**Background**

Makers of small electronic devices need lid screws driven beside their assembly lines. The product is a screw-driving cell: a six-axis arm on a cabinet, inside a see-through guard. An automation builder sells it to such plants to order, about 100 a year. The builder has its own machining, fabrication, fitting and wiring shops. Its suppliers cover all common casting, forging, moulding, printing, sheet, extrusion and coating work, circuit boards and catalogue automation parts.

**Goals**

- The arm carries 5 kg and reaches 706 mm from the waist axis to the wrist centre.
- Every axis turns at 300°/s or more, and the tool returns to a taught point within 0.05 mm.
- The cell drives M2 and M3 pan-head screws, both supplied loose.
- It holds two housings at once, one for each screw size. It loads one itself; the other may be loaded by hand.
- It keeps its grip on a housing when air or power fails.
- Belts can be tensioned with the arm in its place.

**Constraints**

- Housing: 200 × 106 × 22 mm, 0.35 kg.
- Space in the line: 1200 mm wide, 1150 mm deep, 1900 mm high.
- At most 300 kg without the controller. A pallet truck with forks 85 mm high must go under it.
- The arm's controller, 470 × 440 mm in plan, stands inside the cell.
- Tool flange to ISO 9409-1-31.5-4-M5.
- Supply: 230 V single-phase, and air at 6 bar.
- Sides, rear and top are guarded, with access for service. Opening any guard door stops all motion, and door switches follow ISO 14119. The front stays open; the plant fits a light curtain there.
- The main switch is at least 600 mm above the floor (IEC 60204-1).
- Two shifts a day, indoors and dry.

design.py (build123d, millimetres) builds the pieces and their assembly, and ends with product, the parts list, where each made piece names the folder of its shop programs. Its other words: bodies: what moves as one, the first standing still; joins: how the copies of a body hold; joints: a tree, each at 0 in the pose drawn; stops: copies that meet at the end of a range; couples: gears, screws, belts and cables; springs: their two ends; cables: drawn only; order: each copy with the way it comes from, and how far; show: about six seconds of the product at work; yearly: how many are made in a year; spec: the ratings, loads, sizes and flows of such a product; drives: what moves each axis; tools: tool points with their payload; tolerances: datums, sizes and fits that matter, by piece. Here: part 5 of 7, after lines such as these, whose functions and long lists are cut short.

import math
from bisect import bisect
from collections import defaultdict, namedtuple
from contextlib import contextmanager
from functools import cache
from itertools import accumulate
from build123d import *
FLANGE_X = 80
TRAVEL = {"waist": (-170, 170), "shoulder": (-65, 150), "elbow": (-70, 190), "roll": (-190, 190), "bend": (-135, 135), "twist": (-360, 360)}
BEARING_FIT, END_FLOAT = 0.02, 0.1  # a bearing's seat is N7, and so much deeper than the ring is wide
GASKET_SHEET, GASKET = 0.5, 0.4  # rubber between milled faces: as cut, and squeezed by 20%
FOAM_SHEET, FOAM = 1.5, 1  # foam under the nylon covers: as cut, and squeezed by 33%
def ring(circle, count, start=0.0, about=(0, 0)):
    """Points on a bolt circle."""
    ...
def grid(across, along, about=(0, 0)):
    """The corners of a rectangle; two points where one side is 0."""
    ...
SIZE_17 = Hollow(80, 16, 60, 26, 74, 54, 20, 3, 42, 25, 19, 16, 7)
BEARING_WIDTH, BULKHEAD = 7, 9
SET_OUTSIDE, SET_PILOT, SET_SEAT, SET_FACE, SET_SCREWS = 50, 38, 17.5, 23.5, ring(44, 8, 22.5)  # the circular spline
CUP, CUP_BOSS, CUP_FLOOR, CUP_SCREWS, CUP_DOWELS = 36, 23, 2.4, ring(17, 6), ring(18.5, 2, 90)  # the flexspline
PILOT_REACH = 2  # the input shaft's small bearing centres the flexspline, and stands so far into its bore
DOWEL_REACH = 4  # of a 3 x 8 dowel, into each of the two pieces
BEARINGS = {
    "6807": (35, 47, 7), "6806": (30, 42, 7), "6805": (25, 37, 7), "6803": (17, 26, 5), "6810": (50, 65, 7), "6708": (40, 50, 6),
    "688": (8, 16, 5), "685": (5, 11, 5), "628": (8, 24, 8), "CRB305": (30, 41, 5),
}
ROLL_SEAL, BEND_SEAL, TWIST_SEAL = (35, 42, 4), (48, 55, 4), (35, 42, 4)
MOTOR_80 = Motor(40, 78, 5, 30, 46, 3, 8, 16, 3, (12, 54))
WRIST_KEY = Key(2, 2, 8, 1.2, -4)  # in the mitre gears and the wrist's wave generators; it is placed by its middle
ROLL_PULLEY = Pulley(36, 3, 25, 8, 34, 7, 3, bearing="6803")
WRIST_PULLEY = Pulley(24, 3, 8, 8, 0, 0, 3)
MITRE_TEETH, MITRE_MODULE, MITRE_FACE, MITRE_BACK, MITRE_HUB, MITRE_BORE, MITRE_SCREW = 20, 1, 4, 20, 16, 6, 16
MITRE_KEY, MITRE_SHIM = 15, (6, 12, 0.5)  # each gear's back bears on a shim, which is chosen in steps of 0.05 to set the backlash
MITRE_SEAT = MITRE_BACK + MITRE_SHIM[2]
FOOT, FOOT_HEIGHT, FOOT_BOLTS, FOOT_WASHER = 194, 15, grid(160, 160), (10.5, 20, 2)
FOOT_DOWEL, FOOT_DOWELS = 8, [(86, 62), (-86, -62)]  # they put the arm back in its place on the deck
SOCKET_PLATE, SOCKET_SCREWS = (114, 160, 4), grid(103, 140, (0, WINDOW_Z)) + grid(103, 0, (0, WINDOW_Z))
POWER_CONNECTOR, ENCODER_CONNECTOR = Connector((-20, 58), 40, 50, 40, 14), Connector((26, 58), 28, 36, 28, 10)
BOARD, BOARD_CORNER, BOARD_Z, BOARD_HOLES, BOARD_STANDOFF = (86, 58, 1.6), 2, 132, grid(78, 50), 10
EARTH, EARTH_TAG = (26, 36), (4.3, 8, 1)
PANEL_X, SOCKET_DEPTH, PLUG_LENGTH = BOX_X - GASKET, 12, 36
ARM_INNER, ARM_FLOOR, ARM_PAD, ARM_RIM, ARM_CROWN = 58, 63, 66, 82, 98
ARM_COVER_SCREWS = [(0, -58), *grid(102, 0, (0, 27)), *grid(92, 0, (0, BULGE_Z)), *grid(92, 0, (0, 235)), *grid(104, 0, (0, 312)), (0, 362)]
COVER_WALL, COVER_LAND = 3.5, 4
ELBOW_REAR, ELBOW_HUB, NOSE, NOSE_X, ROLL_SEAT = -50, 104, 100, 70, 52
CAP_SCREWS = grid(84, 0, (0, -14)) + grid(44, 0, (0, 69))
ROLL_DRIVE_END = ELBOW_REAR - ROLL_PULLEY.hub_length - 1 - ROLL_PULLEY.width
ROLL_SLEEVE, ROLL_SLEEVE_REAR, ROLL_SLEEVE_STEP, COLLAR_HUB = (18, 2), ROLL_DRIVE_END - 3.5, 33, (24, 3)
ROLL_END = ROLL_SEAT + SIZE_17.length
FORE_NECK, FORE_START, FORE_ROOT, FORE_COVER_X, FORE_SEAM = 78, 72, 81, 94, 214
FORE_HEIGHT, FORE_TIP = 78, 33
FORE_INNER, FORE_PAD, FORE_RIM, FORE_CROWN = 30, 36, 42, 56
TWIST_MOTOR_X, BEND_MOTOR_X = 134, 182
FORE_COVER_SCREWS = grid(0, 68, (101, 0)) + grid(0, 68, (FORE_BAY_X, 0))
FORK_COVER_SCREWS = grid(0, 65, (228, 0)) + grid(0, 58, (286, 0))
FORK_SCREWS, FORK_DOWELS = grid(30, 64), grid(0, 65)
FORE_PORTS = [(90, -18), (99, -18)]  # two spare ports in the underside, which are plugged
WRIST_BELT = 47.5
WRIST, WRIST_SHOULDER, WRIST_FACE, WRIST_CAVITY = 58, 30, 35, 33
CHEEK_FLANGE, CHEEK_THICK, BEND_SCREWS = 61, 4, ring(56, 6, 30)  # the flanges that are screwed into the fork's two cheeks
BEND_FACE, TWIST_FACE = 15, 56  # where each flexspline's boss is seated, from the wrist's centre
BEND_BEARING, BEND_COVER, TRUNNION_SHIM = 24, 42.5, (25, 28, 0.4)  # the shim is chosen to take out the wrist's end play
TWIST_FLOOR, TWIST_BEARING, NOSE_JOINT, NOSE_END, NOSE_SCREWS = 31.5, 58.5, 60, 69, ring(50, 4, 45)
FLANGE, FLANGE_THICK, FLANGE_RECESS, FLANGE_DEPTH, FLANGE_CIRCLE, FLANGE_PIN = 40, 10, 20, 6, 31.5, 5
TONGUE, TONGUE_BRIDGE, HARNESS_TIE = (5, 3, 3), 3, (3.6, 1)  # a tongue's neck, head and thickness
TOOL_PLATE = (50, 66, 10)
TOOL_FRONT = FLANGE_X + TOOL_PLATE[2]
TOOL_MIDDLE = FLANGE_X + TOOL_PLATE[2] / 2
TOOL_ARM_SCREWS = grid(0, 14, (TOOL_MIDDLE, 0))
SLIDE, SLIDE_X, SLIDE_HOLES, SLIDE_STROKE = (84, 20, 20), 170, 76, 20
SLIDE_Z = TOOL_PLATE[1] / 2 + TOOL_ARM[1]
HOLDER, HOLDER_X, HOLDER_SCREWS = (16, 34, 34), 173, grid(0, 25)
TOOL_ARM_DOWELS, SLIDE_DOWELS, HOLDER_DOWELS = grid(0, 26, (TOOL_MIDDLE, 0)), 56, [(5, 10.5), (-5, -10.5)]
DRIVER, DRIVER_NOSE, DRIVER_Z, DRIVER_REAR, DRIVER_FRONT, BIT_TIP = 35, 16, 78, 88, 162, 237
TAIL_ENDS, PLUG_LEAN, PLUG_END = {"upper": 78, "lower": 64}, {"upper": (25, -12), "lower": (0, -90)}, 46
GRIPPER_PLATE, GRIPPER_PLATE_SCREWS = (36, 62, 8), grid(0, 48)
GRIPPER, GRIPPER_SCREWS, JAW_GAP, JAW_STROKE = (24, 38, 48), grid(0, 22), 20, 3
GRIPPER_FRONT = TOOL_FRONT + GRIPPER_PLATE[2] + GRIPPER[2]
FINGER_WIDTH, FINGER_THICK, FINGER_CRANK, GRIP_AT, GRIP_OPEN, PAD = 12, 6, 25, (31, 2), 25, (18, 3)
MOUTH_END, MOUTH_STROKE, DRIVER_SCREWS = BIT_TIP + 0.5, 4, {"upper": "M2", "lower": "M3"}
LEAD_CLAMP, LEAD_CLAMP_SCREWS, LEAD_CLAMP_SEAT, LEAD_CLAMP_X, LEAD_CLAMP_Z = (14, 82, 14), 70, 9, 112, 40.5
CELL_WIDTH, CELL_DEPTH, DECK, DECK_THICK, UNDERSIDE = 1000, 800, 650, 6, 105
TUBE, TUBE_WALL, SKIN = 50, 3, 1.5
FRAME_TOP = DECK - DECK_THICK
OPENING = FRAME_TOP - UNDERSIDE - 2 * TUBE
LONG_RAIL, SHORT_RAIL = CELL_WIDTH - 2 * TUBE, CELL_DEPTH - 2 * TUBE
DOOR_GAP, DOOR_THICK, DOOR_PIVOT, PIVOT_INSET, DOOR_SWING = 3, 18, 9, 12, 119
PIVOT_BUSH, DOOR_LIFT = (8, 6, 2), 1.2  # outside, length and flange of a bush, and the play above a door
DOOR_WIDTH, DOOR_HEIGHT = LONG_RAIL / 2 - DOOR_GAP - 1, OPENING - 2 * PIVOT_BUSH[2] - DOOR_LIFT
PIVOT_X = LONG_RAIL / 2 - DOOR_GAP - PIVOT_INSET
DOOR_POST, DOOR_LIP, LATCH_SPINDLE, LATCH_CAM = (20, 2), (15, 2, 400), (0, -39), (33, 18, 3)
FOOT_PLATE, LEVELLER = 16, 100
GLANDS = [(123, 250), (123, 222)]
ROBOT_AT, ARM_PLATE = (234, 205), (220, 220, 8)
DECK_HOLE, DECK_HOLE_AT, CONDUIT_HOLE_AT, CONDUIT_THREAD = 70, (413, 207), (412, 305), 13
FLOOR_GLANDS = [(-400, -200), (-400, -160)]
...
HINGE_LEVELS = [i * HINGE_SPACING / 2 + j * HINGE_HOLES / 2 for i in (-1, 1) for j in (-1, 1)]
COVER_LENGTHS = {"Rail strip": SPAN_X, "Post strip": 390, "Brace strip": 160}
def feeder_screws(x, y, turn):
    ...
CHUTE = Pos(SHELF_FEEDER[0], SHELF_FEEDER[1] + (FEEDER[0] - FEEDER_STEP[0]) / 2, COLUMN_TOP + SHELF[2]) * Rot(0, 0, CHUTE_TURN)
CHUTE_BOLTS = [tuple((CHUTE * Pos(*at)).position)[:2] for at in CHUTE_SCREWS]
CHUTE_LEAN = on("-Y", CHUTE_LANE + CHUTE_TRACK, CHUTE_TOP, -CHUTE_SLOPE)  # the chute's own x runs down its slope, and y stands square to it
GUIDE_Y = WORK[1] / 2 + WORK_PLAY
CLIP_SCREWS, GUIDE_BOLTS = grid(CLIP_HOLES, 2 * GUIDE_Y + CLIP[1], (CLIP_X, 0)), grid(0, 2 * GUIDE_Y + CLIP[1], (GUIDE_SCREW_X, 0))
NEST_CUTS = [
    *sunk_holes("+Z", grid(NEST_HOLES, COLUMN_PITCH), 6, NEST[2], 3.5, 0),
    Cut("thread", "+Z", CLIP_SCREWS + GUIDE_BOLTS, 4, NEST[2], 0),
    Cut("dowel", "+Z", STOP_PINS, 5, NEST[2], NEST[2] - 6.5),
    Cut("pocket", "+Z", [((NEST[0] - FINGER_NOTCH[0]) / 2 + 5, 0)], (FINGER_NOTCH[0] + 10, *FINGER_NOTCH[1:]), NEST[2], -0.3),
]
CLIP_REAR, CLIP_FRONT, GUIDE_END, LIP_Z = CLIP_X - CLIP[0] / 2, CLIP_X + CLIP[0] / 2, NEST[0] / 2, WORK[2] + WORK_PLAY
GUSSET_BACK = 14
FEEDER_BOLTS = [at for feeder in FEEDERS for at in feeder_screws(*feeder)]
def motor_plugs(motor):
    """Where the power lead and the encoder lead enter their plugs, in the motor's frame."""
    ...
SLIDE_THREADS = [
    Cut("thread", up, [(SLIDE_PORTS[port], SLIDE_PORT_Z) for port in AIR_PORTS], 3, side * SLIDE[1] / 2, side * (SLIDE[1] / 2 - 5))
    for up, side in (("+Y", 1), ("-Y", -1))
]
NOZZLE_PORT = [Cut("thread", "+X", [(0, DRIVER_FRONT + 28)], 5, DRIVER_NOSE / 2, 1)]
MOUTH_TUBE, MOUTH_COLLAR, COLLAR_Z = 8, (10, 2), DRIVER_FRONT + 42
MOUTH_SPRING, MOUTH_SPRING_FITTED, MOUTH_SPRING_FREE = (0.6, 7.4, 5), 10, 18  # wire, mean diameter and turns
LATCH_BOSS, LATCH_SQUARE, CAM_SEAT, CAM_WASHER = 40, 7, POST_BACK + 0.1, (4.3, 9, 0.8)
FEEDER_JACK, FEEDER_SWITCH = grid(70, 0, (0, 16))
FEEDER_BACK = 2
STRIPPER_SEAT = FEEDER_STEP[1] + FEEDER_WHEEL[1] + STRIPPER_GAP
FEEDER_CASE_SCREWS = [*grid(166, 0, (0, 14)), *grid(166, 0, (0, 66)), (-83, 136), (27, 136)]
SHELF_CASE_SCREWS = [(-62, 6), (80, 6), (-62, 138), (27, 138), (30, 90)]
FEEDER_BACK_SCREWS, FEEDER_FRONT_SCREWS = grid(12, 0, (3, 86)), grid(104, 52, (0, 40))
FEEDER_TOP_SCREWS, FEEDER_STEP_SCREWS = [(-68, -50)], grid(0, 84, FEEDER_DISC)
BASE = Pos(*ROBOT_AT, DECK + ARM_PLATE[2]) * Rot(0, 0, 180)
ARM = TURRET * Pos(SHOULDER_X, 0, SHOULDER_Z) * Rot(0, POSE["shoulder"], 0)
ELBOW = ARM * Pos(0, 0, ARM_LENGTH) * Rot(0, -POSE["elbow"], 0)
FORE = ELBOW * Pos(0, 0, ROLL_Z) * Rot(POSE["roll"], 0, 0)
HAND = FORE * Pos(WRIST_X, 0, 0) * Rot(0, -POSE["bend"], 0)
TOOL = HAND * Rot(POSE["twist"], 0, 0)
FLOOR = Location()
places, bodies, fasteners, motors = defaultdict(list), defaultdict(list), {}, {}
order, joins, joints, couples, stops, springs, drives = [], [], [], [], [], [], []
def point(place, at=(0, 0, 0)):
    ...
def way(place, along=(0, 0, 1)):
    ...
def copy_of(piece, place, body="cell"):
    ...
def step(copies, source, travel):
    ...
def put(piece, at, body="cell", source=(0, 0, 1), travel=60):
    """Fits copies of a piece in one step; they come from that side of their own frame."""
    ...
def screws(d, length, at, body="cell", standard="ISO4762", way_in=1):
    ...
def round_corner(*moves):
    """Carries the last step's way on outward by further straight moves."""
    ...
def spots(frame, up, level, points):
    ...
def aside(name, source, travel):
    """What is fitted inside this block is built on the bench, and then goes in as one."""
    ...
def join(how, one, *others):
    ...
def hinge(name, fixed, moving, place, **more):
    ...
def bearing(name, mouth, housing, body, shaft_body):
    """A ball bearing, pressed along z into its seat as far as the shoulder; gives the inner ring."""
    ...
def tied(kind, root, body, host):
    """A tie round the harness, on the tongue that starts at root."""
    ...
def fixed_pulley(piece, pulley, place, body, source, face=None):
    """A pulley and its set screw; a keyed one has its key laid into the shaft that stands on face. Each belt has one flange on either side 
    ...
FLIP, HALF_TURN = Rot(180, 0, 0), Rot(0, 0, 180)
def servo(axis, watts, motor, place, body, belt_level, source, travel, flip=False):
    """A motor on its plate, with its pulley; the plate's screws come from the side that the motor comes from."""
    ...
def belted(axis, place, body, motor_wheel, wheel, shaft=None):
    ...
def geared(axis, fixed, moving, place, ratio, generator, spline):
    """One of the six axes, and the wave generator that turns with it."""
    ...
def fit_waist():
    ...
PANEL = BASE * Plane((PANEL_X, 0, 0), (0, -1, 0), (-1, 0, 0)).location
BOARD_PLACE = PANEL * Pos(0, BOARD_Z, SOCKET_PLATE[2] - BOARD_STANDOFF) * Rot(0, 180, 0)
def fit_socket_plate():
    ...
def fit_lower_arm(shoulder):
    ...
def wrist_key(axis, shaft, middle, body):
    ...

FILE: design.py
def mitre_on(axis, body):
    """A mitre gear, keyed to its shaft and pushed home against its shim; the set screw bears on the key."""
    put("Gear shim", axis * Pos(0, 0, MITRE_BACK), body, (0, 0, -1), 20)
    wrist_key(axis, MITRE_BORE, MITRE_KEY, body)
    gear, key_top = put("Mitre gear", axis, body, (0, 0, -1), 20), MITRE_BORE / 2 - WRIST_KEY.sunk + WRIST_KEY.height
    screws(3, 4, axis * on("+X", key_top + 4, (0, MITRE_SCREW)), body, "ISO4026")
    return gear


def seated(name, axis, face, toward, housing, body, shaft_body):
    """A bearing whose outer face comes to lie at that level of an axis; it is pressed in toward +z (1) or -z (-1)."""
    bearing(name, axis * on("+Z" if toward > 0 else "-Z", face - toward * END_FLOAT), housing, body, shaft_body)


def fit_bend():
    """The wrist body between the fork's cheeks, and its drive; gives the pulley."""
    axis, turning = FORE * on("-Y", 0, WRIST_CENTRE), HAND * on("-Y", 0)
    fixed, boss = (frame * Pos(0, 0, BEND_FACE) for frame in (axis, turning))
    with aside("wrist body", way(FORE, (1, 0, 0)), 90):
        wrist = put("Wrist body", HAND, "wrist")
        join("press", wrist, *put("Dowel 3x8", spots(boss, "-Z", CUP_FLOOR - 0.2, CUP_DOWELS), "wrist", (0, 0, -1)))
        seated("685", turning, BEND_FACE + PILOT_REACH, -1, wrist, "wrist", "bend input")
        seated("6708", turning, BEND_BEARING, -1, wrist, "wrist", "forearm")
        join("press", wrist, put("Bend lip seal", HAND * on("-Y", BEND_SEAL[2] - WRIST / 2), "wrist"))
        bearing("6805", HAND * on("-Y", WRIST / 2), wrist, "wrist", "forearm")
    put("Bend journal", axis, "forearm")
    spline = put("Bend reducer flexspline", boss, "wrist")
    screws(4, 10, spots(boss, "+Z", CUP_FLOOR, BEND_OUTPUT), "wrist", way_in=30)
    put("Bend reducer circular spline", fixed, "forearm")
    with aside("bend cover", way(axis), 50):
        put("Bend shaft", axis, "bend input")
        wrist_key(axis, WRIST_PULLEY.bore, BEND_FACE + WAVE_KEY, "bend input")
        generator = put("Bend reducer wave generator", fixed, "bend input")
        with aside("bend cover bearing", way(axis), 30):
            seated("688", axis, COVER_HUB, 1, put("Bend cover", axis, "forearm"), "forearm", "bend input")
        put("Short spacer ring", axis * Pos(0, 0, COVER_HUB + BEARINGS["688"][2]), "bend input")
        wheel = fixed_pulley("Wrist pulley", WRIST_PULLEY, axis * Pos(0, 0, CROSS_END) * FLIP, "bend input", (0, 0, -1))
    screws(3, 14, spots(axis, "+Z", BEND_COVER, SET_SCREWS), "forearm", "ISO10642")
    screws(3, 10, spots(axis, "+Z", FORE_PAD + CHEEK_THICK, BEND_SCREWS), "forearm", "ISO7380")
    geared("bend", "forearm", "wrist", turning, -80, generator, spline)
    return wheel


def fit_cross_shaft():
    """The wrist's near trunnion, through which the twist is driven; gives the gear and the pulley."""
    cross, near = HAND * on("+Y", 0), FORE * on("-Y", FORE_PAD, WRIST_CENTRE)
    with aside("cross shaft", way(cross), 50):
        trunnion = put("Wrist trunnion", near, "forearm")
        put("Trunnion shim", cross * Pos(0, 0, WRIST / 2 - END_FLOAT), "forearm", (0, 0, -1))
        bearing("688", cross * Pos(0, 0, CROSS_SHOULDER), trunnion, "forearm", "cross shaft")
        bearing("688", near * Pos(0, 0, -CHEEK_THICK), trunnion, "forearm", "cross shaft")
        put("Cross shaft", cross, "cross shaft", (0, 0, -1))
        gear = mitre_on(cross, "cross shaft")
        put("Spacer ring", cross * Pos(0, 0, FORE_PAD + CHEEK_THICK), "cross shaft")
        wheel = fixed_pulley("Wrist pulley", WRIST_PULLEY, cross * Pos(0, 0, CROSS_END) * FLIP, "cross shaft", (0, 0, -1))
    screws(3, 10, spots(near, "-Z", -CHEEK_THICK, BEND_SCREWS), "forearm", "ISO7380")
    # The cross shaft runs in the forearm's trunnion; its angle is counted from the wrist, because bending turns the mitre gears too
    hinge("cross shaft", "wrist", "cross shaft", cross * Pos(0, 0, WRIST / 2))
    return gear, wheel


def fit_twist(driving):
    """The twist shaft and its reducer, the nose, and the tool flange on its crossed roller bearing. The nose's joints get flange sealant."""
    axis, turning, shaft = (frame * on("+X", 0) for frame in (HAND, TOOL, HAND * Rot(180 / MITRE_TEETH, 0, 0)))
    fixed, boss, cam = (frame * on("-Z", TWIST_FACE) for frame in (axis, turning, shaft))
    with aside("twist shaft", way(axis), 60):
        put("Twist shaft", shaft, "twist input")
        wrist_key(shaft, WRIST_PULLEY.bore, TWIST_FACE - WAVE_KEY, "twist input")
        generator = put("Twist reducer wave generator", cam, "twist input")
        put("Spacer ring", shaft * Pos(0, 0, TWIST_FLOOR), "twist input", (0, 0, -1))
        races = shaft * on("-Z", TWIST_FLOOR)
        with aside("twist bearing", way(races), 40):
            outer, _ = step([copy_of("Bearing 628 outer ring", races, "wrist"), copy_of("Bearing 628 inner ring", races, "twist input")], None, 0)
            put("Bearing plate", axis * Pos(0, 0, TWIST_FLOOR), "wrist")
        put("Spacer ring", shaft * Pos(0, 0, MITRE_SEAT), "twist input", (0, 0, -1))
        driven = mitre_on(shaft, "twist input")
    join("press", outer, "Wrist body-1")
    couples.append({"follows": "cross shaft", "drive": "twist input", "ratio": -1, "between": [driving, driven]})
    put("Twist reducer circular spline", fixed, "wrist", (0, 0, -1))
    put("Wrist nose", axis, "wrist")
    screws(3, 25, spots(axis, "+Z", WRIST_NOSE_CUTS[0].floor, SET_SCREWS), "wrist")
    with aside("flange", way(axis), 60):
        cap = put("Nose cap", axis, "wrist")
        seated("CRB305", axis, TWIST_BEARING, 1, cap, "wrist", "flange")
        join("press", cap, put("Twist lip seal", axis * Pos(0, 0, NOSE_END - TWIST_SEAL[2]), "wrist"))
        with aside("flange dowels", way(axis), 60):
            flange = put("Tool flange", turning, "flange")
            join("press", flange, *put("Dowel 3x12", spots(boss, "-Z", CUP_FLOOR - 0.2, CUP_DOWELS), "flange", (0, 0, -1)))
            join("press", flange, put("Dowel 5x12", turning * Pos(FLANGE_CIRCLE / 2, 0, FLANGE_X - 6.5), "flange"))
        output = put("Output ring", turning, "flange", (0, 0, -1))
        seated("685", turning, TWIST_FACE - PILOT_REACH, 1, output, "flange", "twist input")
        spline = put("Twist reducer flexspline", boss, "flange")
        screws(4, 14, spots(boss, "+Z", CUP_FLOOR, CUP_SCREWS), "flange", way_in=30)
    screws(3, 12, spots(axis, "+Z", NOSE_CAP_CUTS[0].floor, NOSE_SCREWS), "wrist")
    geared("twist", "wrist", "flange", axis * Pos(0, 0, OUTPUT_END), -50, generator, spline)


def fit_forearm(roll_pulley):
    axis, end, ahead = FORE * on("+X", 0), FORE * on("+X", ROLL_END), way(FORE, (1, 0, 0))
    with aside("forearm", ahead, 170):
        forearm = put("Forearm", FORE, "forearm")
        with aside("roll sleeve", way(FORE, (-1, 0, 0)), 40):
            roll_sleeve = put("Roll sleeve", axis, "forearm")
            collar = put("Sleeve collar", axis * on("+Z", COLLAR_X, turn=-90), "forearm", travel=20)
            join("glue", roll_sleeve, collar)
        tied("Forearm", axis * on("+Z", COLLAR_X + COLLAR_HUB[1] + TONGUE_BRIDGE, turn=180), "forearm", collar)
        bearing("6805", end, forearm, "forearm", "roll input")
        join("press", forearm, *put("Dowel 4x10", spots(FORE, "+X", FORE_SEAM - 5.5, FORK_DOWELS), "forearm"))
    screws(3, 16, spots(end, "+Z", BULKHEAD, inner_screws(SIZE_17)), "forearm")
    join("press", roll_sleeve, bearing(ROLL_PULLEY.bearing, axis * Pos(0, 0, ROLL_DRIVE_END), roll_pulley, "roll input", "forearm"))
    join("snap", put("Circlip", axis * Pos(0, 0, CIRCLIP_X + 0.05), "forearm", (0, 0, -1), 10), roll_sleeve)
    put("Wrist fork", FORE, "forearm", (1, 0, 0))
    screws(4, 16, spots(FORE, "+X", FORK_SEAT, FORK_SCREWS), "forearm")
    bend_wheel = fit_bend()
    driving, twist_wheel = fit_cross_shaft()
    fit_twist(driving)
    for axis, up, side, x, wheel, shaft in (
        ("bend", "-Y", -1, BEND_MOTOR_X, bend_wheel, None), ("twist", "+Y", 1, TWIST_MOTOR_X, twist_wheel, "cross shaft")
    ):
        drive = servo(axis, 80, MOTOR_80, FORE * on(up, side * FORE_PAD, (x, 0)), "forearm", WRIST_BELT - FORE_PAD, 1, 100)
        belted(axis, FORE * on(up, side * WRIST_BELT, WRIST_CENTRE, 180), "forearm", drive, wheel, shaft)


BRACKET = ARM * on("-Y", -ARM_COVER_FACE - COVER_LAND - BRACKET_SPACER, BRACKET_AT, -BRACKET_TILT)
FORE_CLAMP = FORE * Pos(LEAD_CLAMP_X, 0, LEAD_CLAMP_Z)


def lead_clamp(place, body, screw_length):
    put("Lead clamp", place, body, travel=20)
    screws(4, screw_length, spots(place, "+Z", LEAD_CLAMP_SEAT, grid(0, LEAD_CLAMP_SCREWS)), body)


def fit_upper_covers():
    for frame in (FORE, FORE * FLIP):
        put("Forearm gasket", frame * on("-Y", FORE_RIM + FOAM_SHEET), "forearm", (0, 0, -1))
        put("Forearm cover", frame, "forearm", (0, 1, 0))
        screws(3, 10, spots(frame, "+Y", FORE_COVER_FACE + COVER_LAND, FORE_COVER_SCREWS + FORK_COVER_SCREWS), "forearm")
    lead_clamp(FORE_CLAMP, "forearm", 16)
    screws(4, 5, spots(FORE, "-Z", -FORE_HEIGHT / 2, FORE_PORTS), "forearm", "ISO4026")
    put("Elbow gasket", ELBOW * Plane.YZ.offset(ELBOW_REAR - FOAM_SHEET).location, "elbow housing", (0, 0, -1))
    put("Elbow cap", ELBOW, "elbow housing", (-1, 0, 0))
    screws(3, 10, spots(ELBOW, "-X", ELBOW_REAR - FOAM - COVER_LAND, CAP_SCREWS), "elbow housing")


def fit_arm_covers():
    seat = ARM_COVER_FACE + COVER_LAND
    for frame, taken in ((ARM, []), (ARM * Rot(0, 0, 180), [(-x, z) for x, z in BRACKET_FEET])):
        put("Arm gasket", frame * on("-Y", ARM_RIM + GASKET_SHEET), "lower arm", (0, 0, -1))
        put("Arm cover", frame, "lower arm", (0, 1, 0))
        screws(4, 12, spots(frame, "+Y", seat, [at for at in ARM_COVER_SCREWS if at not in taken]), "lower arm")
    put("Hex spacer", spots(ARM, "-Y", -seat, BRACKET_FEET), "lower arm")
    with aside("conduit bracket", way(BRACKET), 30):
        put("Conduit bracket", BRACKET, "lower arm")
        put("Conduit gland", BRACKET * on("-X", -BRACKET_THICK, (0, BRACKET_EYE)), "lower arm")
        put("Conduit nut", BRACKET * on("+X", 0, (0, BRACKET_EYE)), "lower arm")
    screws(4, 10, spots(BRACKET, "+Z", BRACKET_THICK, bracket_feet()), "lower arm")


def slide(name, moving, place, ends, fixed_part, moving_part, rated, peak):
    joints.append({"name": name, "type": "slide", "on": "flange", "moves": moving, "at": point(place), "axis": way(place), "range": ends})
    stops.extend({"joint": name, "at": end, "between": [moving_part, fixed_part]} for end in ends)
    drives.append({"joint": name, "by": [fixed_part, moving_part], "rated": rated, "peak": peak, "speed": 200})


EJECTOR = Pos(NOZZLE_PORT[0].at[0][1], 0, DRIVER_Z + DRIVER_NOSE / 2)
DRIVER_SIDES = {"upper": 1, "lower": -1}
DRIVER_PLUGS = {name: TOOL * Pos(TAIL_ENDS[name], 0, side * DRIVER_Z) * Rot(*PLUG_LEAN[name], 0) for name, side in DRIVER_SIDES.items()}


TOOL_SADDLE = TOOL * on("-Y", -TOOL_PLATE[0] / 2, (TOOL_MIDDLE, 0), 90)
FINGERS = TOOL * on("-Y", 0, (GRIPPER_FRONT, 0))


def fit_finger(name, side):
    body, place = f"{name} jaw", FINGERS * Pos(0, 0, -FINGER_WIDTH / 2)
    with aside(f"{name} finger", way(FINGERS, (0, side, 0)), 10):
        finger = put(f"{name.capitalize()} finger", place, body)
        join("glue", finger, put("Finger pad", FINGERS * GRIP * on("-Y" if side > 0 else "+Y", side * (GRIP_OPEN / 2 + PAD[1])), body, travel=10))
    holes = finger_cuts(side)[0]
    screws(3, 12, spots(place, holes.up, holes.top, holes.at), body)


def sprung_mouth(name, carriage, spindle, nose):
    """A screwdriver's mouthpiece and its spring."""
    body = f"{name} mouthpiece"
    mouth, spring = copy_of(f"Mouthpiece {DRIVER_SCREWS[name]}", spindle, body), copy_of("Mouthpiece spring", spindle, carriage)
    seat, collar = (point(spindle, (0, 0, z)) for z in (COLLAR_Z - MOUTH_SPRING_FITTED, COLLAR_Z))
    joints.append({"name": body, "type": "slide", "on": carriage, "moves": body, "at": collar, "axis": way(spindle), "range": [-MOUTH_STROKE, 0]})
    stops.extend({"joint": body, "at": end, "between": [mouth, nose]} for end in (-MOUTH_STROKE, 0))
    springs.append({"copy": spring, "from": [carriage, seat], "to": [body, collar]})
    return mouth, spring

def fit_tool():
    face, front = TOOL * on("+X", FLANGE_X), TOOL * on("+X", TOOL_FRONT, turn=90)
    tool_plate = put("Tool plate", face, "flange")
    screws(5, 10, spots(face, "+Z", 4, ring(FLANGE_CIRCLE, 4, 45)), "flange")
    with aside("gripper", way(face), 20):
        seat = front * Pos(0, 0, GRIPPER_PLATE[2])
        sides = {"upper jaw": seat * Rot(0, 0, 180), "lower jaw": seat}
        gripper, *jaws = step(
            [copy_of("Gripper body", seat, "flange"), *(copy_of("Gripper jaw", place, name) for name, place in sides.items())], None, 0
        )
        put("Gripper plate", front, "flange", (0, 0, -1))
        screws(4, 10, spots(front, "-Z", GRIPPER_PLATE_CUTS[1].floor, GRIPPER_SCREWS), "flange")
    screws(4, 16, spots(front, "+Z", GRIPPER_PLATE[2], GRIPPER_PLATE_SCREWS), "flange")
    for jaw, (name, place) in zip(jaws, sides.items()):
        slide(name, name, place * on("+Y", JAW_GAP / 2, (0, GRIPPER[2] - 7)), [-JAW_STROKE, 0], gripper, jaw, 27, 38)
    fit_finger("upper", 1)
    fit_finger("lower", -1)
    put("Cable saddle", TOOL_SADDLE, "flange", travel=20)
    screws(4, 8, spots(TOOL_SADDLE, "+Z", 2, grid(SADDLE_HOLES, 0)), "flange")
    for name, frame in (("upper", TOOL), ("lower", TOOL * FLIP)):
        carriage, bed = f"{name} driver", frame * Pos(SLIDE_X, 0, SLIDE_Z)
        table, spindle = frame * Pos(HOLDER_X, 0, SLIDE_Z), frame * on("+X", 0, (0, DRIVER_Z))
        join("press", tool_plate, *put("Dowel 3x8", spots(frame, "+Z", TOOL_PLATE[1] / 2 - DOWEL_REACH, TOOL_ARM_DOWELS), "flange"))
        arm = put("Tool arm", frame * Pos(0, 0, TOOL_PLATE[1] / 2), "flange")
        screws(4, 14, spots(frame, "+Z", SLIDE_Z, TOOL_ARM_SCREWS), "flange")
        join("press", arm, *put("Dowel 3x8", spots(bed, "+Z", -DOWEL_REACH, grid(SLIDE_DOWELS, 0)), "flange"))
        parts = step([copy_of("Air slide body", bed, "flange"), copy_of("Air slide table", table, carriage)], way(frame), 30)
        slide(f"{name} slide", carriage, table * on("+X", 0, (0, 8)), [0, SLIDE_STROKE], *parts, 25, 33)
        screws(3, 12, spots(bed, "+Z", 6, grid(SLIDE_HOLES, 0)), "flange", way_in=30)
        spare, piped = SLIDE_THREADS[::DRIVER_SIDES[name]]
        screws(3, 4, spots(bed, spare.up, spare.top, spare.at), "flange", "ISO4026")
        put("Flow control", [bed * on(piped.up, piped.top, at, 180 * (piped.up == "+Y")) for at in piped.at], "flange", travel=20)
        join("press", parts[1], *put("Dowel 3x8", spots(table, "+Z", SLIDE[2] - DOWEL_REACH, HOLDER_DOWELS), carriage))
        with aside(carriage, way(frame), 10):
            put("Driver holder", table * Pos(0, 0, SLIDE[2]), carriage)
            fixed = [copy_of(part, spindle, carriage) for part in ("Screwdriver body", "Screwdriver nose", f"{name.capitalize()} screwdriver tail")]
            fixed.append(copy_of("Screwdriver plug", DRIVER_PLUGS[name], carriage))
            bit = copy_of("Screwdriver bit" if DRIVER_SCREWS[name] == "M3" else "Screwdriver bit M2", spindle, f"{name} bit")
            step([*fixed, bit, *sprung_mouth(name, carriage, spindle, fixed[1])], way(spindle, (0, 0, -1)), 85)
            screws(4, 6, frame * on("+Z", DRIVER_Z + DRIVER_NOSE / 2 + 6, (HOLDER_X, 0)), carriage, "ISO4026")
        screws(3, 40, spots(table, "+Z", SLIDE[2] + HOLDER[2], HOLDER_SCREWS), carriage)
        put("Vacuum ejector", frame * EJECTOR, carriage, travel=10)
        hinge(f"{name} bit", carriage, f"{name} bit", spindle * Pos(0, 0, DRIVER_FRONT + 30))
        drives.append({"joint": f"{name} bit", "by": [fixed[1], bit], "rated": 0.35, "peak": 0.55, "speed": 6000})


SERVICE = on("-Y", SHORT_RAIL / 2 + TUBE_CORNER, (SERVICE_X, CABINET_MIDDLE))
CABINET_CLAMP = SERVICE * Pos(*SERVICE_CLAMP) * HALF_TURN
CABINET_FLOOR, SIDE_FACE = UNDERSIDE + TUBE - TUBE_CORNER - SKIN, CELL_WIDTH / 2 - TUBE_CORNER
PAST_POST = [60, 0, 0], [0, -CELL_DEPTH, 0]  # the way in through the right door's opening


def on_left(at):
    """A place on the outside of the left skin, with y up."""
    return on("-X", -SIDE_FACE, at, -90)


def fit_left_side():
    behind = on("-Z", -SKIN)
    switch = on_left(MAIN_SWITCH_AT) * Pos(0, 0, TUBE_CORNER)
    put("Main switch", switch, source=(0, 0, -1), travel=TUBE + 20)
    round_corner([0, 0, DECK])
    put("Main switch handle", switch)
    put("Cable gland", on_left(CURTAIN_GLAND))
    put("Gland nut", on_left(CURTAIN_GLAND) * behind, travel=20)
    join("snap", put("Filter fan", on_left(FAN_AT)), "Left skin-1")
    join("snap", put("Outlet filter", on("+Y", CELL_DEPTH / 2 - TUBE_CORNER, OUTLET_AT)), "Rear skin-1")
    regulator, feet = on_left(REGULATOR_AT), grid(REGULATOR[0] + 14, 0)
    put("Filter regulator", regulator)
    screws(4, 8, spots(regulator, "+Z", 2, feet))
    put("Nut M4", spots(regulator, "-Z", -SKIN, feet))
    round_corner([0, 0, DECK])


def fit_services():
    rail_copy = put("DIN rail", SERVICE * Pos(*RAIL_AT))
    round_corner(*PAST_POST)
    screws(4, 5, spots(SERVICE, "+Z", 1, RAIL_SCREWS))
    round_corner(*PAST_POST)
    for name, (_, x) in RAIL_UNITS.items():
        join("snap", put(name, SERVICE * Pos(*RAIL_AT) * Pos(x, 0, DIN_RAIL[2]), travel=20), rail_copy)
    put("Earth tag", SERVICE * Pos(*MAIN_EARTH))
    screws(4, 5, SERVICE * Pos(*MAIN_EARTH, EARTH_TAG[2]))
    for name, (size, at) in AIR_UNITS.items():
        put(name, SERVICE * Pos(*at), travel=130)
        round_corner(*PAST_POST)
        screws(4, 6, spots(SERVICE, "+Z", 2, grid(size[0] + 14, 0, at)), way_in=130)
        round_corner(*PAST_POST)
    lead_clamp(CABINET_CLAMP, "cell", 14)
    put("Cable gland", spots(FLOOR, "+X", SIDE_FACE, GLANDS))
    put("Gland nut", spots(FLOOR, "-X", SIDE_FACE - SKIN, GLANDS), travel=20)
    put("Floor gland", spots(FLOOR, "-Z", CABINET_FLOOR, FLOOR_GLANDS), travel=20)
    put("Floor gland nut", spots(FLOOR, "+Z", CABINET_FLOOR + SKIN, FLOOR_GLANDS), travel=20)


def fit_cabinet():
    x, y, top, bottom = (CELL_WIDTH - TUBE) / 2, (CELL_DEPTH - TUBE) / 2, FRAME_TOP - TUBE / 2, UNDERSIDE + TUBE / 2
    legs, sides = {}, {}
    for side in (-1, 1):
        with aside("left frame" if side < 0 else "right frame", [side, 0, 0], 60):
            legs[side, -1] = put("Leg", Pos(side * x, -y, CABINET_MIDDLE) * Rot(0, 90, 0))
            lower, upper = (Pos(side * x, 0, z) * Rot(0, 0, -90 * side) for z in (bottom, top))
            sides[side] = step([copy_of("Short rail", lower * FLIP), copy_of("Switch rail" if side < 0 else "Short rail", upper)], [0, 1, 0], 60)
            legs[side, 1] = put("Leg", Pos(side * x, y, CABINET_MIDDLE) * Rot(0, 90, 0), source=(0, 1, 0))
            for end in (-1, 1):
                join("weld", legs[side, end], *sides[side], put("Foot plate", on("-Z", UNDERSIDE + FOOT_PLATE, (side * x, end * y))))
            skin = Plane.YZ.offset(side * (CELL_WIDTH - SKIN - 2 * TUBE_CORNER) / 2 - SKIN / 2).location * Pos(0, CABINET_MIDDLE)
            join("weld", put("Left skin" if side < 0 else "Right skin", skin, source=(0, 0, side)), *sides[side])  # stitch welds
        if side < 0:
            turns = [(end, z, Rot(0, 0, 90 + 90 * end) * Rot(0, 180 * (z == bottom), 0)) for end in (-1, 1) for z in (top, bottom)]
            rails = put("Long rail", [Pos(0, end * y, z) * turn for end, z, turn in turns], source=(1, 0, 0))
            seats = [Plane((0, level, UNDERSIDE + TUBE), (0, inward, 0), (inward, 0, 0)) for level, inward in zip(CONTROLLER_RAIL_Y, (1, -1))]
            angles = put("Controller rail", [seat.location for seat in seats])
    for (_, end), leg in legs.items():
        join("weld", leg, *(rails[:2] if end < 0 else rails[2:]))
    join("weld", put("Cabinet floor", Pos(0, 0, CABINET_FLOOR), source=(0, 0, -1)), rails[1], rails[3], sides[-1][0], sides[1][0])
    for angle in angles:
        join("weld", angle, sides[-1][0], sides[1][0])
    join("weld", put("Service plate", SERVICE * Pos(0, 0, -SERVICE_PLATE[1]), source=(0, 0, -1)), *rails[2:])
    join("weld", put("Rear skin", on("+Y", CELL_DEPTH / 2 - TUBE_CORNER - SKIN, (0, CABINET_MIDDLE))), *rails[2:])
    for name, bolts in (("left bearer", ARM_BOLTS[:2]), ("right bearer", ARM_BOLTS[2:])):
        with aside(name, [0, 0, 1], 70):
            bearer = put("Arm bearer", Pos(bolts[0][0], 0, top) * Rot(0, 0, 90))
            join("weld", bearer, *put("Bearer boss", spots(FLOOR, "+Z", FRAME_TOP - TUBE, bolts)))
        join("weld", bearer, rails[0], rails[2])
    stop_place = on("+Y", SKIN + DOOR_MAGNET[1] - CELL_DEPTH / 2, (0, FRAME_TOP - TUBE - DOOR_STOP[1] / 2))
    join("weld", put("Door stop", stop_place, source=(0, 0, -1)), rails[0])
    join("weld", put("Door stop", stop_place * Pos(0, OPENING - DOOR_STOP[1]) * HALF_TURN, source=(0, 0, -1)), rails[1])
    post, post_screws = Pos(0, POST_BACK - (CELL_DEPTH + DOOR_POST[0]) / 2, CABINET_MIDDLE), DOOR_POST_CUTS[0].at
    put("Door post", post, source=(0, 1, 0))
    screws(4, 30, spots(post, "-Y", -DOOR_POST[0] / 2 - DOOR_STOP[2], post_screws), standard="ISO7380")
    put("Nut M4", spots(post, "+Y", DOOR_POST[0] / 2, post_screws), travel=20)
    magnets = put("Door magnet", spots(stop_place, "-Z", 0, MAGNET_SCREWS))
    screws(4, 8, spots(stop_place, "+Z", DOOR_STOP[2], MAGNET_SCREWS))
    round_corner([0, 60, 0], [0, 0, DECK])
    for rail_copy, points in zip((rails[0], rails[2], sides[-1][1], sides[1][1]), DECK_ROWS):
        join("stake", rail_copy, *put("Rivet nut", spots(FLOOR, "+Z", FRAME_TOP, points), travel=20))
    fit_services()
    fit_left_side()
    for at in grid(2 * x, 2 * y):
        with aside(f"foot {len(places['Levelling foot']) + 1}", [0, 0, -1], 60):
            put("Levelling foot", Pos(*at))
            put("Foot nut", on("-Z", UNDERSIDE, at), source=(0, 0, -1))
    for name, side, first in (("left door", -1, {"latch": 90, "right door": 90}), ("right door", 1, {"latch": 90})):
        pivot, place = (side * PIVOT_X, DOOR_PIVOT - CELL_DEPTH / 2), on(
            "+Y", -CELL_DEPTH / 2, (side * (PIVOT_X - DOOR_PIVOT_X), CABINET_MIDDLE - DOOR_LIFT / 2 + 0.1), 90 - 90 * side
        )
        bushes = [on("+Z", UNDERSIDE + TUBE, pivot), on("-Z", FRAME_TOP - TUBE, pivot)]
        for bush, rail_copy in zip(bushes, (rails[1], rails[0])):
            join("stake", rail_copy, put("Rivet nut", bush, travel=20))
        with aside(name, [0, -1, 0], 60):
            door = put(name.capitalize(), place, name)
            if side < 0:
                corner = (DOOR_WIDTH - PIVOT_INSET - PIVOT_X - SKIN - DOOR_LIP[1], DOOR_THICK + 0.5 + DOOR_LIP[1] - CELL_DEPTH / 2)
                join("weld", door, put("Door lip", on("+Z", CABINET_MIDDLE, corner, -90), name, (-1, 0, 0)))
            for bush in bushes:
                put("Pivot bush", bush, source=(0, 0, -1))
        for bush in bushes:
            screws(6, 20, bush * Pos(0, 0, PIVOT_BUSH[1]))
            round_corner([0, 60, 0], [0, 0, DECK])
        hinge(name, "cell", name, on("+Z" if side > 0 else "-Z", CABINET_MIDDLE, pivot), range=[0, DOOR_SWING], after=first)
        stops.extend({"joint": name, "at": end, "between": [door, stop]} for end, stop in ((0, magnets[side > 0]), (DOOR_SWING, legs[side, -1])))
    fit_latch(place * Pos(*LATCH_AT), door)
    with aside("deck", [0, 0, 1], 60):
        deck = put("Deck", Pos(0, 0, FRAME_TOP))
        put("Conduit gland", Pos(*CONDUIT_HOLE_AT, DECK))
        put("Conduit nut", on("-Z", FRAME_TOP, CONDUIT_HOLE_AT))
        put("Front post", spots(FLOOR, "+Z", DECK, POSTS[::2]))
        put("Rear post", spots(FLOOR, "+Z", DECK, POSTS[1::2]))
        screws(8, 16, spots(FLOOR, "-Z", FRAME_TOP, POSTS))
    screws(6, 20, spots(FLOOR, "+Z", DECK, DECK_SCREWS), standard="ISO10642")
    join("snap", put("Deck grommet", Pos(*DECK_HOLE_AT, DECK)), deck)


def fit_latch(place, door):
    spindle = place * Pos(*LATCH_SPINDLE)
    dish, handle = step([copy_of("Flush latch", place, "right door"), copy_of("Latch handle", spindle, "latch")], way(place, (0, 0, -1)), 60)
    join("snap", dish, door)
    put("Latch cam", spindle * Pos(0, 0, CAM_SEAT), "latch", travel=20)
    put("Washer M4", spindle * Pos(0, 0, CAM_SEAT + LATCH_CAM[2]), "latch", travel=20)
    screws(4, 10, spindle * Pos(0, 0, CAM_SEAT + LATCH_CAM[2] + CAM_WASHER[2]), "latch")
    round_corner([0, 60, 0], [0, 0, DECK])
    hinge("latch", "right door", "latch", spindle * on("-Z", LATCH_BOSS / 2), range=[0, 90], holds_by=[dish, handle])
    stops.extend({"joint": "latch", "at": end, "between": [handle, dish]} for end in (0, 90))


def fit_arm():
    (first, second), (x, y) = spots(FLOOR, "+Z", FRAME_TOP, ARM_DOWELS), FOOT_DOWELS[0]
    join("press", "Deck-1", put("Dowel 8x24", first), put("Diamond pin", second * Rot(0, 0, math.degrees(math.atan2(y, x)))))
    put("Arm plate", Pos(*ROBOT_AT, DECK))
    with aside("arm", [0, 0, 1], 100):
        shoulder = fit_waist()
        fit_socket_plate()
        fit_lower_arm(shoulder)
        fit_arm_covers()
    for place in spots(BASE, "+Z", FOOT_HEIGHT, FOOT_BOLTS):
        put("Foot washer", place, travel=10)
        screws(10, 45, place * Pos(0, 0, FOOT_WASHER[2]))
    fit_tool()


def feeder(place, parts, switch, screw_head, sides, back):
    """A feeder as it is bought: its parts, its switch, and the screw heads on its sides, back, front, top and step."""
    heads = [
        *spots(place, "+Y", FEEDER[1] / 2, sides), *spots(place, "-Y", -FEEDER[1] / 2, sides),
        *spots(place, "-X", -FEEDER[0] / 2 - back, FEEDER_BACK_SCREWS), *spots(place, "+X", FEEDER[0] / 2, FEEDER_FRONT_SCREWS),
        *spots(place, "+Z", FEEDER[2], FEEDER_TOP_SCREWS), *spots(place, "+Z", FEEDER_STEP[1], FEEDER_STEP_SCREWS)
    ]
    copies = [copy_of(part, place) for part in parts] + [copy_of(switch, place * on("-X", -FEEDER[0] / 2, FEEDER_SWITCH))]
    return step(copies + [copy_of(screw_head, head) for head in heads], [0, 0, 1], 30)


def nest(place, body="cell"):
    """A nest with a housing in it; gives the housing, a stop pin and the plunger's ball."""
    nest_plate, top = put("Nest plate", place, travel=20), place * Pos(0, 0, NEST[2])
    pins = put("Dowel 5x12", spots(top, "+Z", -6, STOP_PINS), travel=15)
    join("press", nest_plate, *pins)
    screws(6, 12, spots(place, "+Z", NEST_CUTS[0].floor, NEST_CUTS[0].at))
    put("Nest clamp", top * Pos(0, -GUIDE_Y), travel=30)
    put("Plunger clamp", top * Pos(0, GUIDE_Y), travel=30)
    screws(4, 30, spots(top, "+Z", CLIP[2] - CLIP_SEAT, CLIP_SCREWS))
    screws(4, 12, spots(top, "+Z", GUIDE_HEIGHT - CLIP_SEAT, GUIDE_BOLTS))
    tip = top * on("+Y", WORK[1] / 2 - WORK_PLAY, (CLIP_X, WORK[2] / 2))
    _, ball = step([copy_of("Spring plunger", tip), copy_of("Plunger ball", tip)], way(tip), 20)
    return put("Workpiece", top * Pos(0, -WORK_PLAY), body, (1, 0, 0), WORK_FREE), pins[0], ball


WORK_FREE, WORK_DRAW = CLIP_FRONT + WORK[0] / 2 + 1, 115  # the housing is clear of the lips, and near the end of the guides
LYING_NEST = Pos(STAND_AT[0] + COLUMN_FLAT, STAND_AT[1], GUSSET_TOP) * Rot(0, NEST_TILT, 0) * Pos(GUSSET_NEST, 0, 0)
UPRIGHT_NEST = on("+X", STAND_AT[0] + COLUMN_FLAT, (STAND_AT[1], NEST_Z))
SHELF_TOP = Pos(*SHELF_FEEDER, COLUMN_TOP + SHELF[2]) * Rot(0, 0, 90)
CHUTE_SENSOR_SEAT = CHUTE * CHUTE_LEAN * on("-Z", 0, CHUTE_SENSOR_AT)
FEEDER_PLACES = [Pos(x, y, DECK + FEEDER_PLATE_THICK) * Rot(0, 0, turn) for x, y, turn in FEEDERS]
CONNECTOR_PLACE = on("+X", LEAD_CONNECTOR_AT[0], (LEAD_CONNECTOR_AT[1], DECK + FEEDER_PLATE_THICK + LEAD_CONNECTOR[0] / 2))


def fit_stand():
    flat = STAND_AT[0] + COLUMN_FLAT
    with aside("stand", [-1, 0, 0], 300):
        put("Shelf", Pos(*SHELF_AT, COLUMN_TOP))
        feet = spots(FLOOR, "+Z", DECK, COLUMNS)
        columns = put("Column", feet, source=(0, 0, -1))
        screws(8, 30, spots(FLOOR, "+Z", COLUMN_TOP + SHELF[2] - 9, COLUMNS))
        put("Column socket", feet, source=(0, 0, -1), travel=90)
        screws(6, 8, [foot * on("+X", COLUMN_FLAT + 8, (0, SOCKET_SCREW_Z)) for foot in feet], standard="ISO4026")
        put("Gusset", [on("-Y", y + GUSSET_THICK / 2, (flat, GUSSET_TOP)) for _, y in COLUMNS], source=(1, 0, 0))
        screws(6, 25, spots(FLOOR, "+X", flat + GUSSET_BACK, [(y, z) for _, y in COLUMNS for z in COLUMN_HOLES[:2]]))
        # The gripper loads and empties the lying nest, and hands the housing over at the open front; the upright one is loaded by hand.
        housing, pin, ball = nest(LYING_NEST, "housing")
        joints.append({
            "name": "housing", "type": "slide", "on": "cell", "moves": "housing", "at": point(LYING_NEST, (0, 0, NEST[2] + WORK[2] / 2)),
            "axis": way(LYING_NEST, (1, 0, 0)), "range": [0, WORK_DRAW], "comes_out": True, "holds_by": [ball, housing]
        })
        stops.append({"joint": "housing", "at": 0, "between": [housing, pin]})
        nest(UPRIGHT_NEST)
        put("Feeder mount", SHELF_TOP)
        feeder(
            SHELF_TOP * Pos(0, 0, FEEDER_FEET), ["Shelf feeder", "Shelf feeder back", "Shelf feeder disc", "Shelf feeder lid", "Shelf feeder lamp"],
            "Shelf feeder switch", "Shelf feeder screw", SHELF_CASE_SCREWS, FEEDER_BACK
        )
        screws(5, 45, spots(FLOOR, "-Z", COLUMN_TOP, feeder_screws(*SHELF_FEEDER, 90)))
        put("Screw chute", CHUTE * CHUTE_LEAN, source=way(CHUTE_LEAN.inverse(), (1, 0, 0)), travel=30)
        screws(4, 35, spots(FLOOR, "-Z", COLUMN_TOP, CHUTE_BOLTS))
        put("Chute sensor", CHUTE_SENSOR_SEAT, travel=15)
        stripper = CHUTE * Pos(0, 0, FEEDER_FEET + STRIPPER_SEAT)
        put("Screw stripper", stripper, travel=20)
        screws(3, 8, spots(stripper, "+Z", STRIPPER_THICK, STRIPPER_SCREWS))
        put("Screw sensor", Pos(*SENSOR_AT, COLUMN_TOP + SHELF[2]))
        screws(5, 35, on("-Z", COLUMN_TOP, SENSOR_AT))
        put("Cable saddle", on("-Z", COLUMN_TOP, SADDLE_AT), travel=20)
        screws(4, 8, spots(FLOOR, "-Z", COLUMN_TOP - 2, grid(SADDLE_HOLES, 0, SADDLE_AT)))
    for place in spots(FLOOR, "+Z", DECK + SOCKET_FOOT, STAND_BOLTS):
        screws(6, 16, place)
    tie = copy_of("Cable tie", Pos(*COLUMNS[1], TIE_Z))
    order.append({"put": [tie], "in_place": "tied"})
    join("tie", tie, columns[1])
    with aside("feeders", [0, 0, 1], 30):
        feeder_plate = put("Feeder plate", Pos(0, 0, DECK))
        for k, place in enumerate(FEEDER_PLACES):
            parts = ["Screw feeder", "Feeder lid", "Feeder disc", "Feeder lamp", *["Feeder display"] * (k == 1)]
            feeder(place, parts, "Feeder switch", "Feeder case screw", FEEDER_CASE_SCREWS, 0)
        screws(5, 30, spots(FLOOR, "-Z", DECK, FEEDER_BOLTS), standard="ISO10642")
    screws(5, 25, spots(FLOOR, "+Z", DECK + FEEDER_PLATE_THICK, FEEDER_PLATE_SCREWS), standard="ISO10642")
    put("Lead clip", spots(FLOOR, "+Z", DECK + FEEDER_PLATE_THICK, LEAD_CLIPS), travel=20)
    screws(4, 8, spots(FLOOR, "+Z", DECK + FEEDER_PLATE_THICK + 1, LEAD_CLIPS))
    join("rests", put("Lead connector", CONNECTOR_PLACE, source=(1, 0, 0), travel=20), feeder_plate)


def slot_nuts(at, source, travel):
    """Nuts that slide into a profile's slots from its open end."""
    step([copy_of("Slot nut", place) for place in at], source, travel)


def wall_frames():
    """The three walls with doors: each frame stands on the outer face at mid height, with -y outward; and the width of its opening."""
    return {
        "left": (Pos(-CELL_WIDTH / 2, 0, SASH_Z) * Rot(0, 0, -90), SPAN_Y),
        "right": (Pos(CELL_WIDTH / 2, 0, SASH_Z) * Rot(0, 0, 90), SPAN_Y),
        "rear": (Pos(0, CELL_DEPTH / 2, SASH_Z) * Rot(0, 0, 180), SPAN_X),
    }


def hinge_nuts(wall, side):
    frame, span = wall_frames()[wall]
    return [frame * on("-Y", 0, (side * (span + PROFILE) / 2, z), 90) for z in HINGE_LEVELS]


def catch_places(wall, upper):
    frame, _ = wall_frames()[wall]
    return [frame * Rot(0, 180 * upper, 0) * on("+Y", PROFILE, (x, DECK + PROFILE - SASH_Z), 180) for x in (-CATCH_OFFSET, CATCH_OFFSET)]


def fit_catches(wall, upper):
    """The two magnet catches on a wall's top rail, or the two with door switches on its sill."""
    (frame, span), catches = wall_frames()[wall], catch_places(wall, upper)
    slot_nuts([place * Pos(0, -PROFILE / 2) for place in catches], way(frame, (1, 0, 0)), span)
    put("Magnet catch" if upper else "Interlock catch", catches, travel=20)
    screws(5, 12, [place * Pos(0, -PROFILE / 2, 4) for place in catches], standard="ISO7380")


def end_screws(y, z):
    """The two button screws of a rail that runs across the cell. They slide down the posts' slots and are tightened through the key holes."""
    for up, side in (("+X", 1), ("-X", -1)):
        screws(8, 16, on(up, side * (SPAN_X / 2 + SLOT_LIP), (y, z)), standard="ISO7380")


def hung_rail(name, y, z, nuts, travel):
    with aside(name, [0, 0, 1], travel):
        copy = put("Cross rail", on("+X", 0, (y, z)))
        if nuts:
            slot_nuts(nuts, [1, 0, 0], SPAN_X)
        if y == POST_Y:
            fit_catches("rear", True)
        else:
            toward = 1 if z == CROSS_RAIL_Z else -1
            in_slot("Long glazing strip", copy, (0, y, z + toward * PROFILE / 2), (0, 0, toward), (1, 0, 0))
        end_screws(y, z)
    return copy


def in_slot(piece, host, origin, outward, along):
    copy = put(piece, Plane(origin, outward, along).location, source=(1, 0, 0), travel=15)
    join("snap", copy, host)


STATION_FACE = on("-Y", -CELL_DEPTH / 2, ((SPAN_X - STATION[0]) / 2, STATION_Z))


def fit_control_station():
    seats = spots(FLOOR, "-X", SPAN_X / 2, [(-POST_Y, STATION_Z + z) for _, z in STATION_SCREWS])
    slot_nuts(seats, [0, 0, 1], GUARD_TOP - DECK)
    step([copy_of("Control station", STATION_FACE), *(copy_of(name, STATION_FACE * Pos(0, y)) for name, y in BUTTONS.items())], [-1, 0, 0], 20)
    screws(5, 10, [seat * Pos(0, 0, STATION_TAB) for seat in seats], standard="ISO7380")


def fit_guard_side(wall, side, post):
    """The frame of one side, on its two posts."""
    half, front, x = PROFILE / 2, (0, -1, 0), side * POST_X
    with aside(f"{wall} sill", [side, 0, 0], 60):
        put("Side sill", on("-Y", 0, (x, SILL_Z)))
        fit_catches(wall, False)
    foot = on("-Y", -POST_Y - half, (x, BRACE_FOOT_Z), 90)
    slot_nuts([*hinge_nuts(wall, -1), *hinge_nuts(wall, 1), *hinge_nuts("rear", -side), foot], [0, 0, 1], GUARD_TOP - DECK)
    if side > 0:
        fit_control_station()
    put("Stub rail", on("-Y", -POST_Y - OVERHANG / 2, (x, STUB_Z)))
    slot_nuts([on("-Z", STUB_Z - half, (x, -POST_Y - half - BRACE_RUN), 90)], [0, -1, 0], STUB)
    screws(8, 35, on("+Y", SLOT_FLOOR - POST_Y, (x, STUB_Z)))
    screws(8, 35, on("+Y", POST_Y + SLOT_FLOOR, (x, SILL_Z)))
    screws(8, 35, on("-Y", -POST_Y - SLOT_FLOOR, (x, SILL_Z)))
    slant = Pos(x, -POST_Y - half, BRACE_FOOT_Z) * Rot(BRACE_ANGLE, 0, 0) * Rot(0, 0, 90) * Pos(0, 0, BRACE_LENGTH / 2)
    brace = put("Brace", slant, source=(-1, 0, 0))
    for seat in brace_screws():
        screws(5, 16, slant * seat)
    with aside(f"{wall} top rail", [0, 0, 1], 40):
        put("Top rail", on("-Y", -OVERHANG / 2, (x, TOP_RAIL_Z)))
        fit_catches(wall, True)
    screws(8, 35, on("+Z", TOP_RAIL_Z + SLOT_FLOOR, (x, -POST_Y)))
    middle = (TOP_RAIL_Z + STUB_Z) / 2
    in_slot("Short glazing strip", post, (x, -POST_Y - half, middle), front, (0, 0, 1))
    put("Wing pane", Plane.YZ.offset(x - PANE / 2).location * Pos(-POST_Y - OVERHANG / 2, middle), source=(-1, 0, 0), travel=OVERHANG)
    with aside(f"{wall} hood post", [0, -1, 0], 40):
        hood_post = put("Hood post", Pos(x, HOOD_Y, HOOD_BOTTOM))
        join("press", hood_post, put("End cap", on("-Z", HOOD_BOTTOM, (x, HOOD_Y)), travel=15))
        in_slot("Short glazing strip", hood_post, (x, HOOD_Y + half, middle), (0, 1, 0), (0, 0, 1))
    screws(8, 35, on("-Y", HOOD_Y - SLOT_FLOOR, (x, STUB_Z)))
    in_slot("Post strip", hood_post, (x, HOOD_Y - half, middle), front, (0, 0, 1))
    in_slot("Post strip", post, (x, -POST_Y - half, DECK + PROFILE + COVER_LENGTHS["Post strip"] / 2), front, (0, 0, 1))
    in_slot("Brace strip", brace, point(slant, (-half, 0, 0)), way(slant, (-1, 0, 0)), way(slant))


def fit_guard():
    half, front = PROFILE / 2, (0, -1, 0)
    with aside("rear sill", [0, 0, 1], GUARD_TOP - DECK):
        put("Rear sill", on("+X", 0, (POST_Y, SILL_Z)))
        fit_catches("rear", False)
        end_screws(POST_Y, SILL_Z)
    fit_guard_side("left", -1, "Front post-1")
    fit_guard_side("right", 1, "Front post-2")
    for place in spots(FLOOR, "+Z", SILL_Z + SILL_SEAT, SILL_BOLTS):
        screws(5, 25, place, way_in=SLOT_DEPTH + 2)
    roof_nuts = spots(FLOOR, "+Z", GUARD_TOP, ROOF_SCREWS)
    hung_rail("rear top rail", POST_Y, TOP_RAIL_Z, roof_nuts[3:], 40)
    lower = hung_rail("hood rail", HOOD_Y, CROSS_RAIL_Z, [], 260)
    put("Hood pane", on("-Y", HOOD_Y + PANE / 2, (0, (TOP_RAIL_Z + CROSS_RAIL_Z) / 2)), source=(0, 1, 0), travel=260)
    upper = hung_rail("front top rail", HOOD_Y, TOP_RAIL_Z, roof_nuts[:3], 40)
    # The end screws of the two top rails cross the key holes, so they go in when the cross rails are tight.
    for up, seat in (("+Y", POST_Y + SLOT_FLOOR), ("-Y", HOOD_Y - SLOT_FLOOR)):
        screws(8, 35, spots(FLOOR, up, seat, grid(2 * POST_X, 0, (0, TOP_RAIL_Z))))
    for copy, z in ((lower, CROSS_RAIL_Z), (upper, TOP_RAIL_Z)):
        in_slot("Rail strip", copy, (0, HOOD_Y - half, z), front, (1, 0, 0))
    put("Roof pane", Pos(0, 0, GUARD_TOP))
    screws(5, 12, spots(FLOOR, "+Z", GUARD_TOP + ROOF, ROOF_SCREWS), standard="ISO7380")


def stile_screws(stile, body):
    seats = spots(stile, "-X", SASH_SEAT, SASH_JOINTS)
    screws(4.2, 22, seats[::2], body, "TAPPING", SASH_GROOVE + 1)
    screws(4.2, 38, seats[1], body, "TAPPING")

def fit_guard_door(name, frame, span, kind):
    """One leaf, hinged at -x of its frame; the other leaf is the same one upside down."""
    width, turned_over = span / 2 - 2 * SASH_GAP, Rot(0, 180, 0)
    middle = frame * Pos(-span / 4, SASH_THICK / 2)
    stiles = [middle * turn * Pos((SASH - width) / 2, 0) for turn in (FLOOR, turned_over)]
    with aside(name, way(frame, (0, -1, 0)), 40):
        put("Hinge stile", stiles[0], name)
        step(
            [copy_of(f"{kind} door rail", middle * Rot(0, turn, 0) * Pos(-SASH_PITCH / 2, 0), name) for turn in (90, -90)],
            way(frame, (1, 0, 0)), 40
        )
        put(f"{kind} mid rail", middle * Rot(0, 90, 0), name)
        stile_screws(stiles[0], name)
        put(f"{kind} door pane", spots(middle, "-Y", PANE / 2, grid(0, SASH_PITCH / 2)), name, (1, 0, 0), width)
        put("Handle stile", stiles[1], name, (-1, 0, 0))
        stile_screws(stiles[1], name)
        for side in (1, -1):
            place = frame * on("+Y", SASH_THICK, (-CATCH_OFFSET, side * SASH_PITCH / 2), 90 - 90 * side)
            if place.position.Z < SASH_Z:
                put("Coded striker", place, name)
            else:
                shut, catch_striker = place, put("Catch striker", place, name)
            put("Security screw", spots(place, "+Z", STRIKER[2], STRIKER_SCREWS), name, travel=10)
        put("Bow handle", stiles[1] * on("-Y", -SASH_THICK / 2, turn=90), name)
        screws(5, 30, spots(stiles[1], "+Y", SASH_THICK / 2, grid(0, HANDLE_HOLES)), name, "ISO7380")
    pins = [frame * Pos((SASH_GAP - span) / 2, -HINGE_AXIS, side * HINGE_SPACING / 2) for side in (-1, 1)]
    for pin in pins:
        step([copy_of("Hinge frame leaf", pin), copy_of("Hinge door leaf", pin, name)], way(frame, (0, -1, 0)), 20)
    for side, body in ((-1, "cell"), (1, name)):
        screws(
            5, 14, [at for pin in pins for at in spots(pin, "-Y", HINGE_AXIS - HINGE_LEAF, grid(0, HINGE_HOLES, (side * HINGE_REACH, 0)))],
            body, "ISO10642"
        )
    hinge(name, "cell", name, pins[0] * FLIP, range=[0, SASH_SWING])
    gaps = [(catch.position - shut.position).length for catch in places["Magnet catch"]]
    stops.append({"joint": name, "at": 0, "between": [catch_striker, f"Magnet catch-{gaps.index(min(gaps)) + 1}"]})


def fit_guard_doors():
    for wall, (frame, span) in wall_frames().items():
        for number, turn in ((1, 0), (2, 180)):
            fit_guard_door(f"{wall} guard door {number}", frame * Rot(0, turn, 0), span, "Rear" if wall == "rear" else "Side")


fit_cabinet()
fit_arm()
fit_stand()
fit_guard()
fit_guard_doors()


# ================================================================ Cables
# The arm's controller is screwed to the two rails in the cabinet and is left out; the lead of its pendant leaves by the lower side gland.
# Rails:
#   mains, 230 V, 6 A: upper side gland, main switch, circuit breaker, then the controller, the control supply and the safety contactor
#   protective earth: mains lead to its own screw on the cabinet; through the controller to the socket plate's screw, and to each motor
#   servo power, 3 x 200 V, from the amplifiers: the large socket (13 A a pin), then each motor's power lead; 2.8 A (8.5 A peak) for waist
#       and shoulder and 1.6 A (5 A) for the elbow on 0.5 mm2, 0.9 A (2.7 A) for each wrist axis on 0.14 mm2
#   brakes, 24 V, 0.3 A each, from the controller's brake outputs: two cores of each power lead
#   encoders, 5 V, 0.1 A each, and their serial pairs: the small socket, encoder board with its 1 A fuse, then each motor's encoder lead
#   encoder backup, 3.6 V, 60 uA each: battery pack, diodes on the encoder board, two cores of each encoder lead
#   screwdrivers, 30 V, 1.5 A each, from the screwdriver supply behind the safety contactor: the two tool leads in the conduit
#   feeders, 15 V, 1 A each, from the feeder supply behind the safety contactor, by the terminal block: three leads through the deck, one to the stand
#   control, 24 V, 1 A, from the control supply: the safety relay and the fan
#   stop circuit, two channels, into the safety relay: the stop buttons on the control station and on the pendant, the six door switches in
#       series, and an input for a light curtain. Any of them drops the contactors ahead of the six amplifiers (the brakes close), the safety
#       contactor and the dump valve, and so all twelve drives and the feeders, until the reset button is pressed; the gripper keeps its hold without air
#   controller outputs, 24 V: the five valves, and the start of each screwdriver
#   controller inputs, 24 V: torque reached, from the screwdriver supply; slide back and screw at depth, from each slide's reed contacts by
#       its loom; screw ready, by two cores of each feeder's lead and the terminal block; screw on the bit, by the stand's other lead
#   chute sensor, 15 V, 10 mA: its own lead to the shelf feeder, which turns its disc on only while the chute's foot is empty
#   air, 5 bar: filter regulator, dump valve, a 5/2 valve for each slide and for the gripper and a 3/2 valve for each ejector, then four
#       hoses in each loom to the flow controls at both ends of a slide, an ejector and one side of the gripper
HOSE, REED_LEAD = 3, 1.8
CONTROLLER_Z = 420  # the height of the controller's sockets


def waypoint(body, frame, at, along):
    return [body, point(frame, at), way(frame, along)]


def run(body, frame, corners, radius):
    """The points of a cable that follows straight runs from corner to corner, with bends of that radius."""
    corners = [Vector(corner) for corner in corners]
    ways = [(b - a).normalized() for a, b in zip(corners, corners[1:])]
    marks = [(corners[0], ways[0])]
    for corner, before, after in zip(corners[1:], ways, ways[1:]):
        reach = radius * math.tan(math.radians(before.get_angle(after)) / 2)
        marks += [(corner - before * reach, before), (corner + after * reach, after)]
    marks.append((corners[-1], ways[-1]))
    kept = [mark for mark, later in zip(marks, marks[1:]) if (later[0] - mark[0]).dot(mark[1]) > 0.5] + marks[-1:]
    return [waypoint(body, frame, at, along) for at, along in kept]


def cable(d, *runs, finish="black rubber"):
    return {"d": d, "finish": finish, "through": [mark for marks in runs for mark in marks]}


def plug_at(axis, number, frame):
    place, motor, _ = motors[axis]
    return point(frame.inverse() * place, motor_plugs(motor)[number])


BOARD_OUTPUTS = {axis: (x, y) for axis, (x, y) in zip(TRAVEL, [(x, y) for y in (2, -10) for x in (-22, 0, 22)])}
BOARD_INPUT, BOARD_BATTERY = (-14, -22), (14, -22)
POWER_PINS = dict(zip(("roll", "shoulder", "elbow", "bend", "waist", "twist"), ring(26, 6, 15, POWER_CONNECTOR.at)))


def board_plug(at):
    return point(BASE.inverse() * BOARD_PLACE, (*at, BOARD[2]))


def socket_pin(at):
    return point(BASE.inverse() * PANEL, (*at, SOCKET_PLATE[2] - SOCKET_DEPTH))
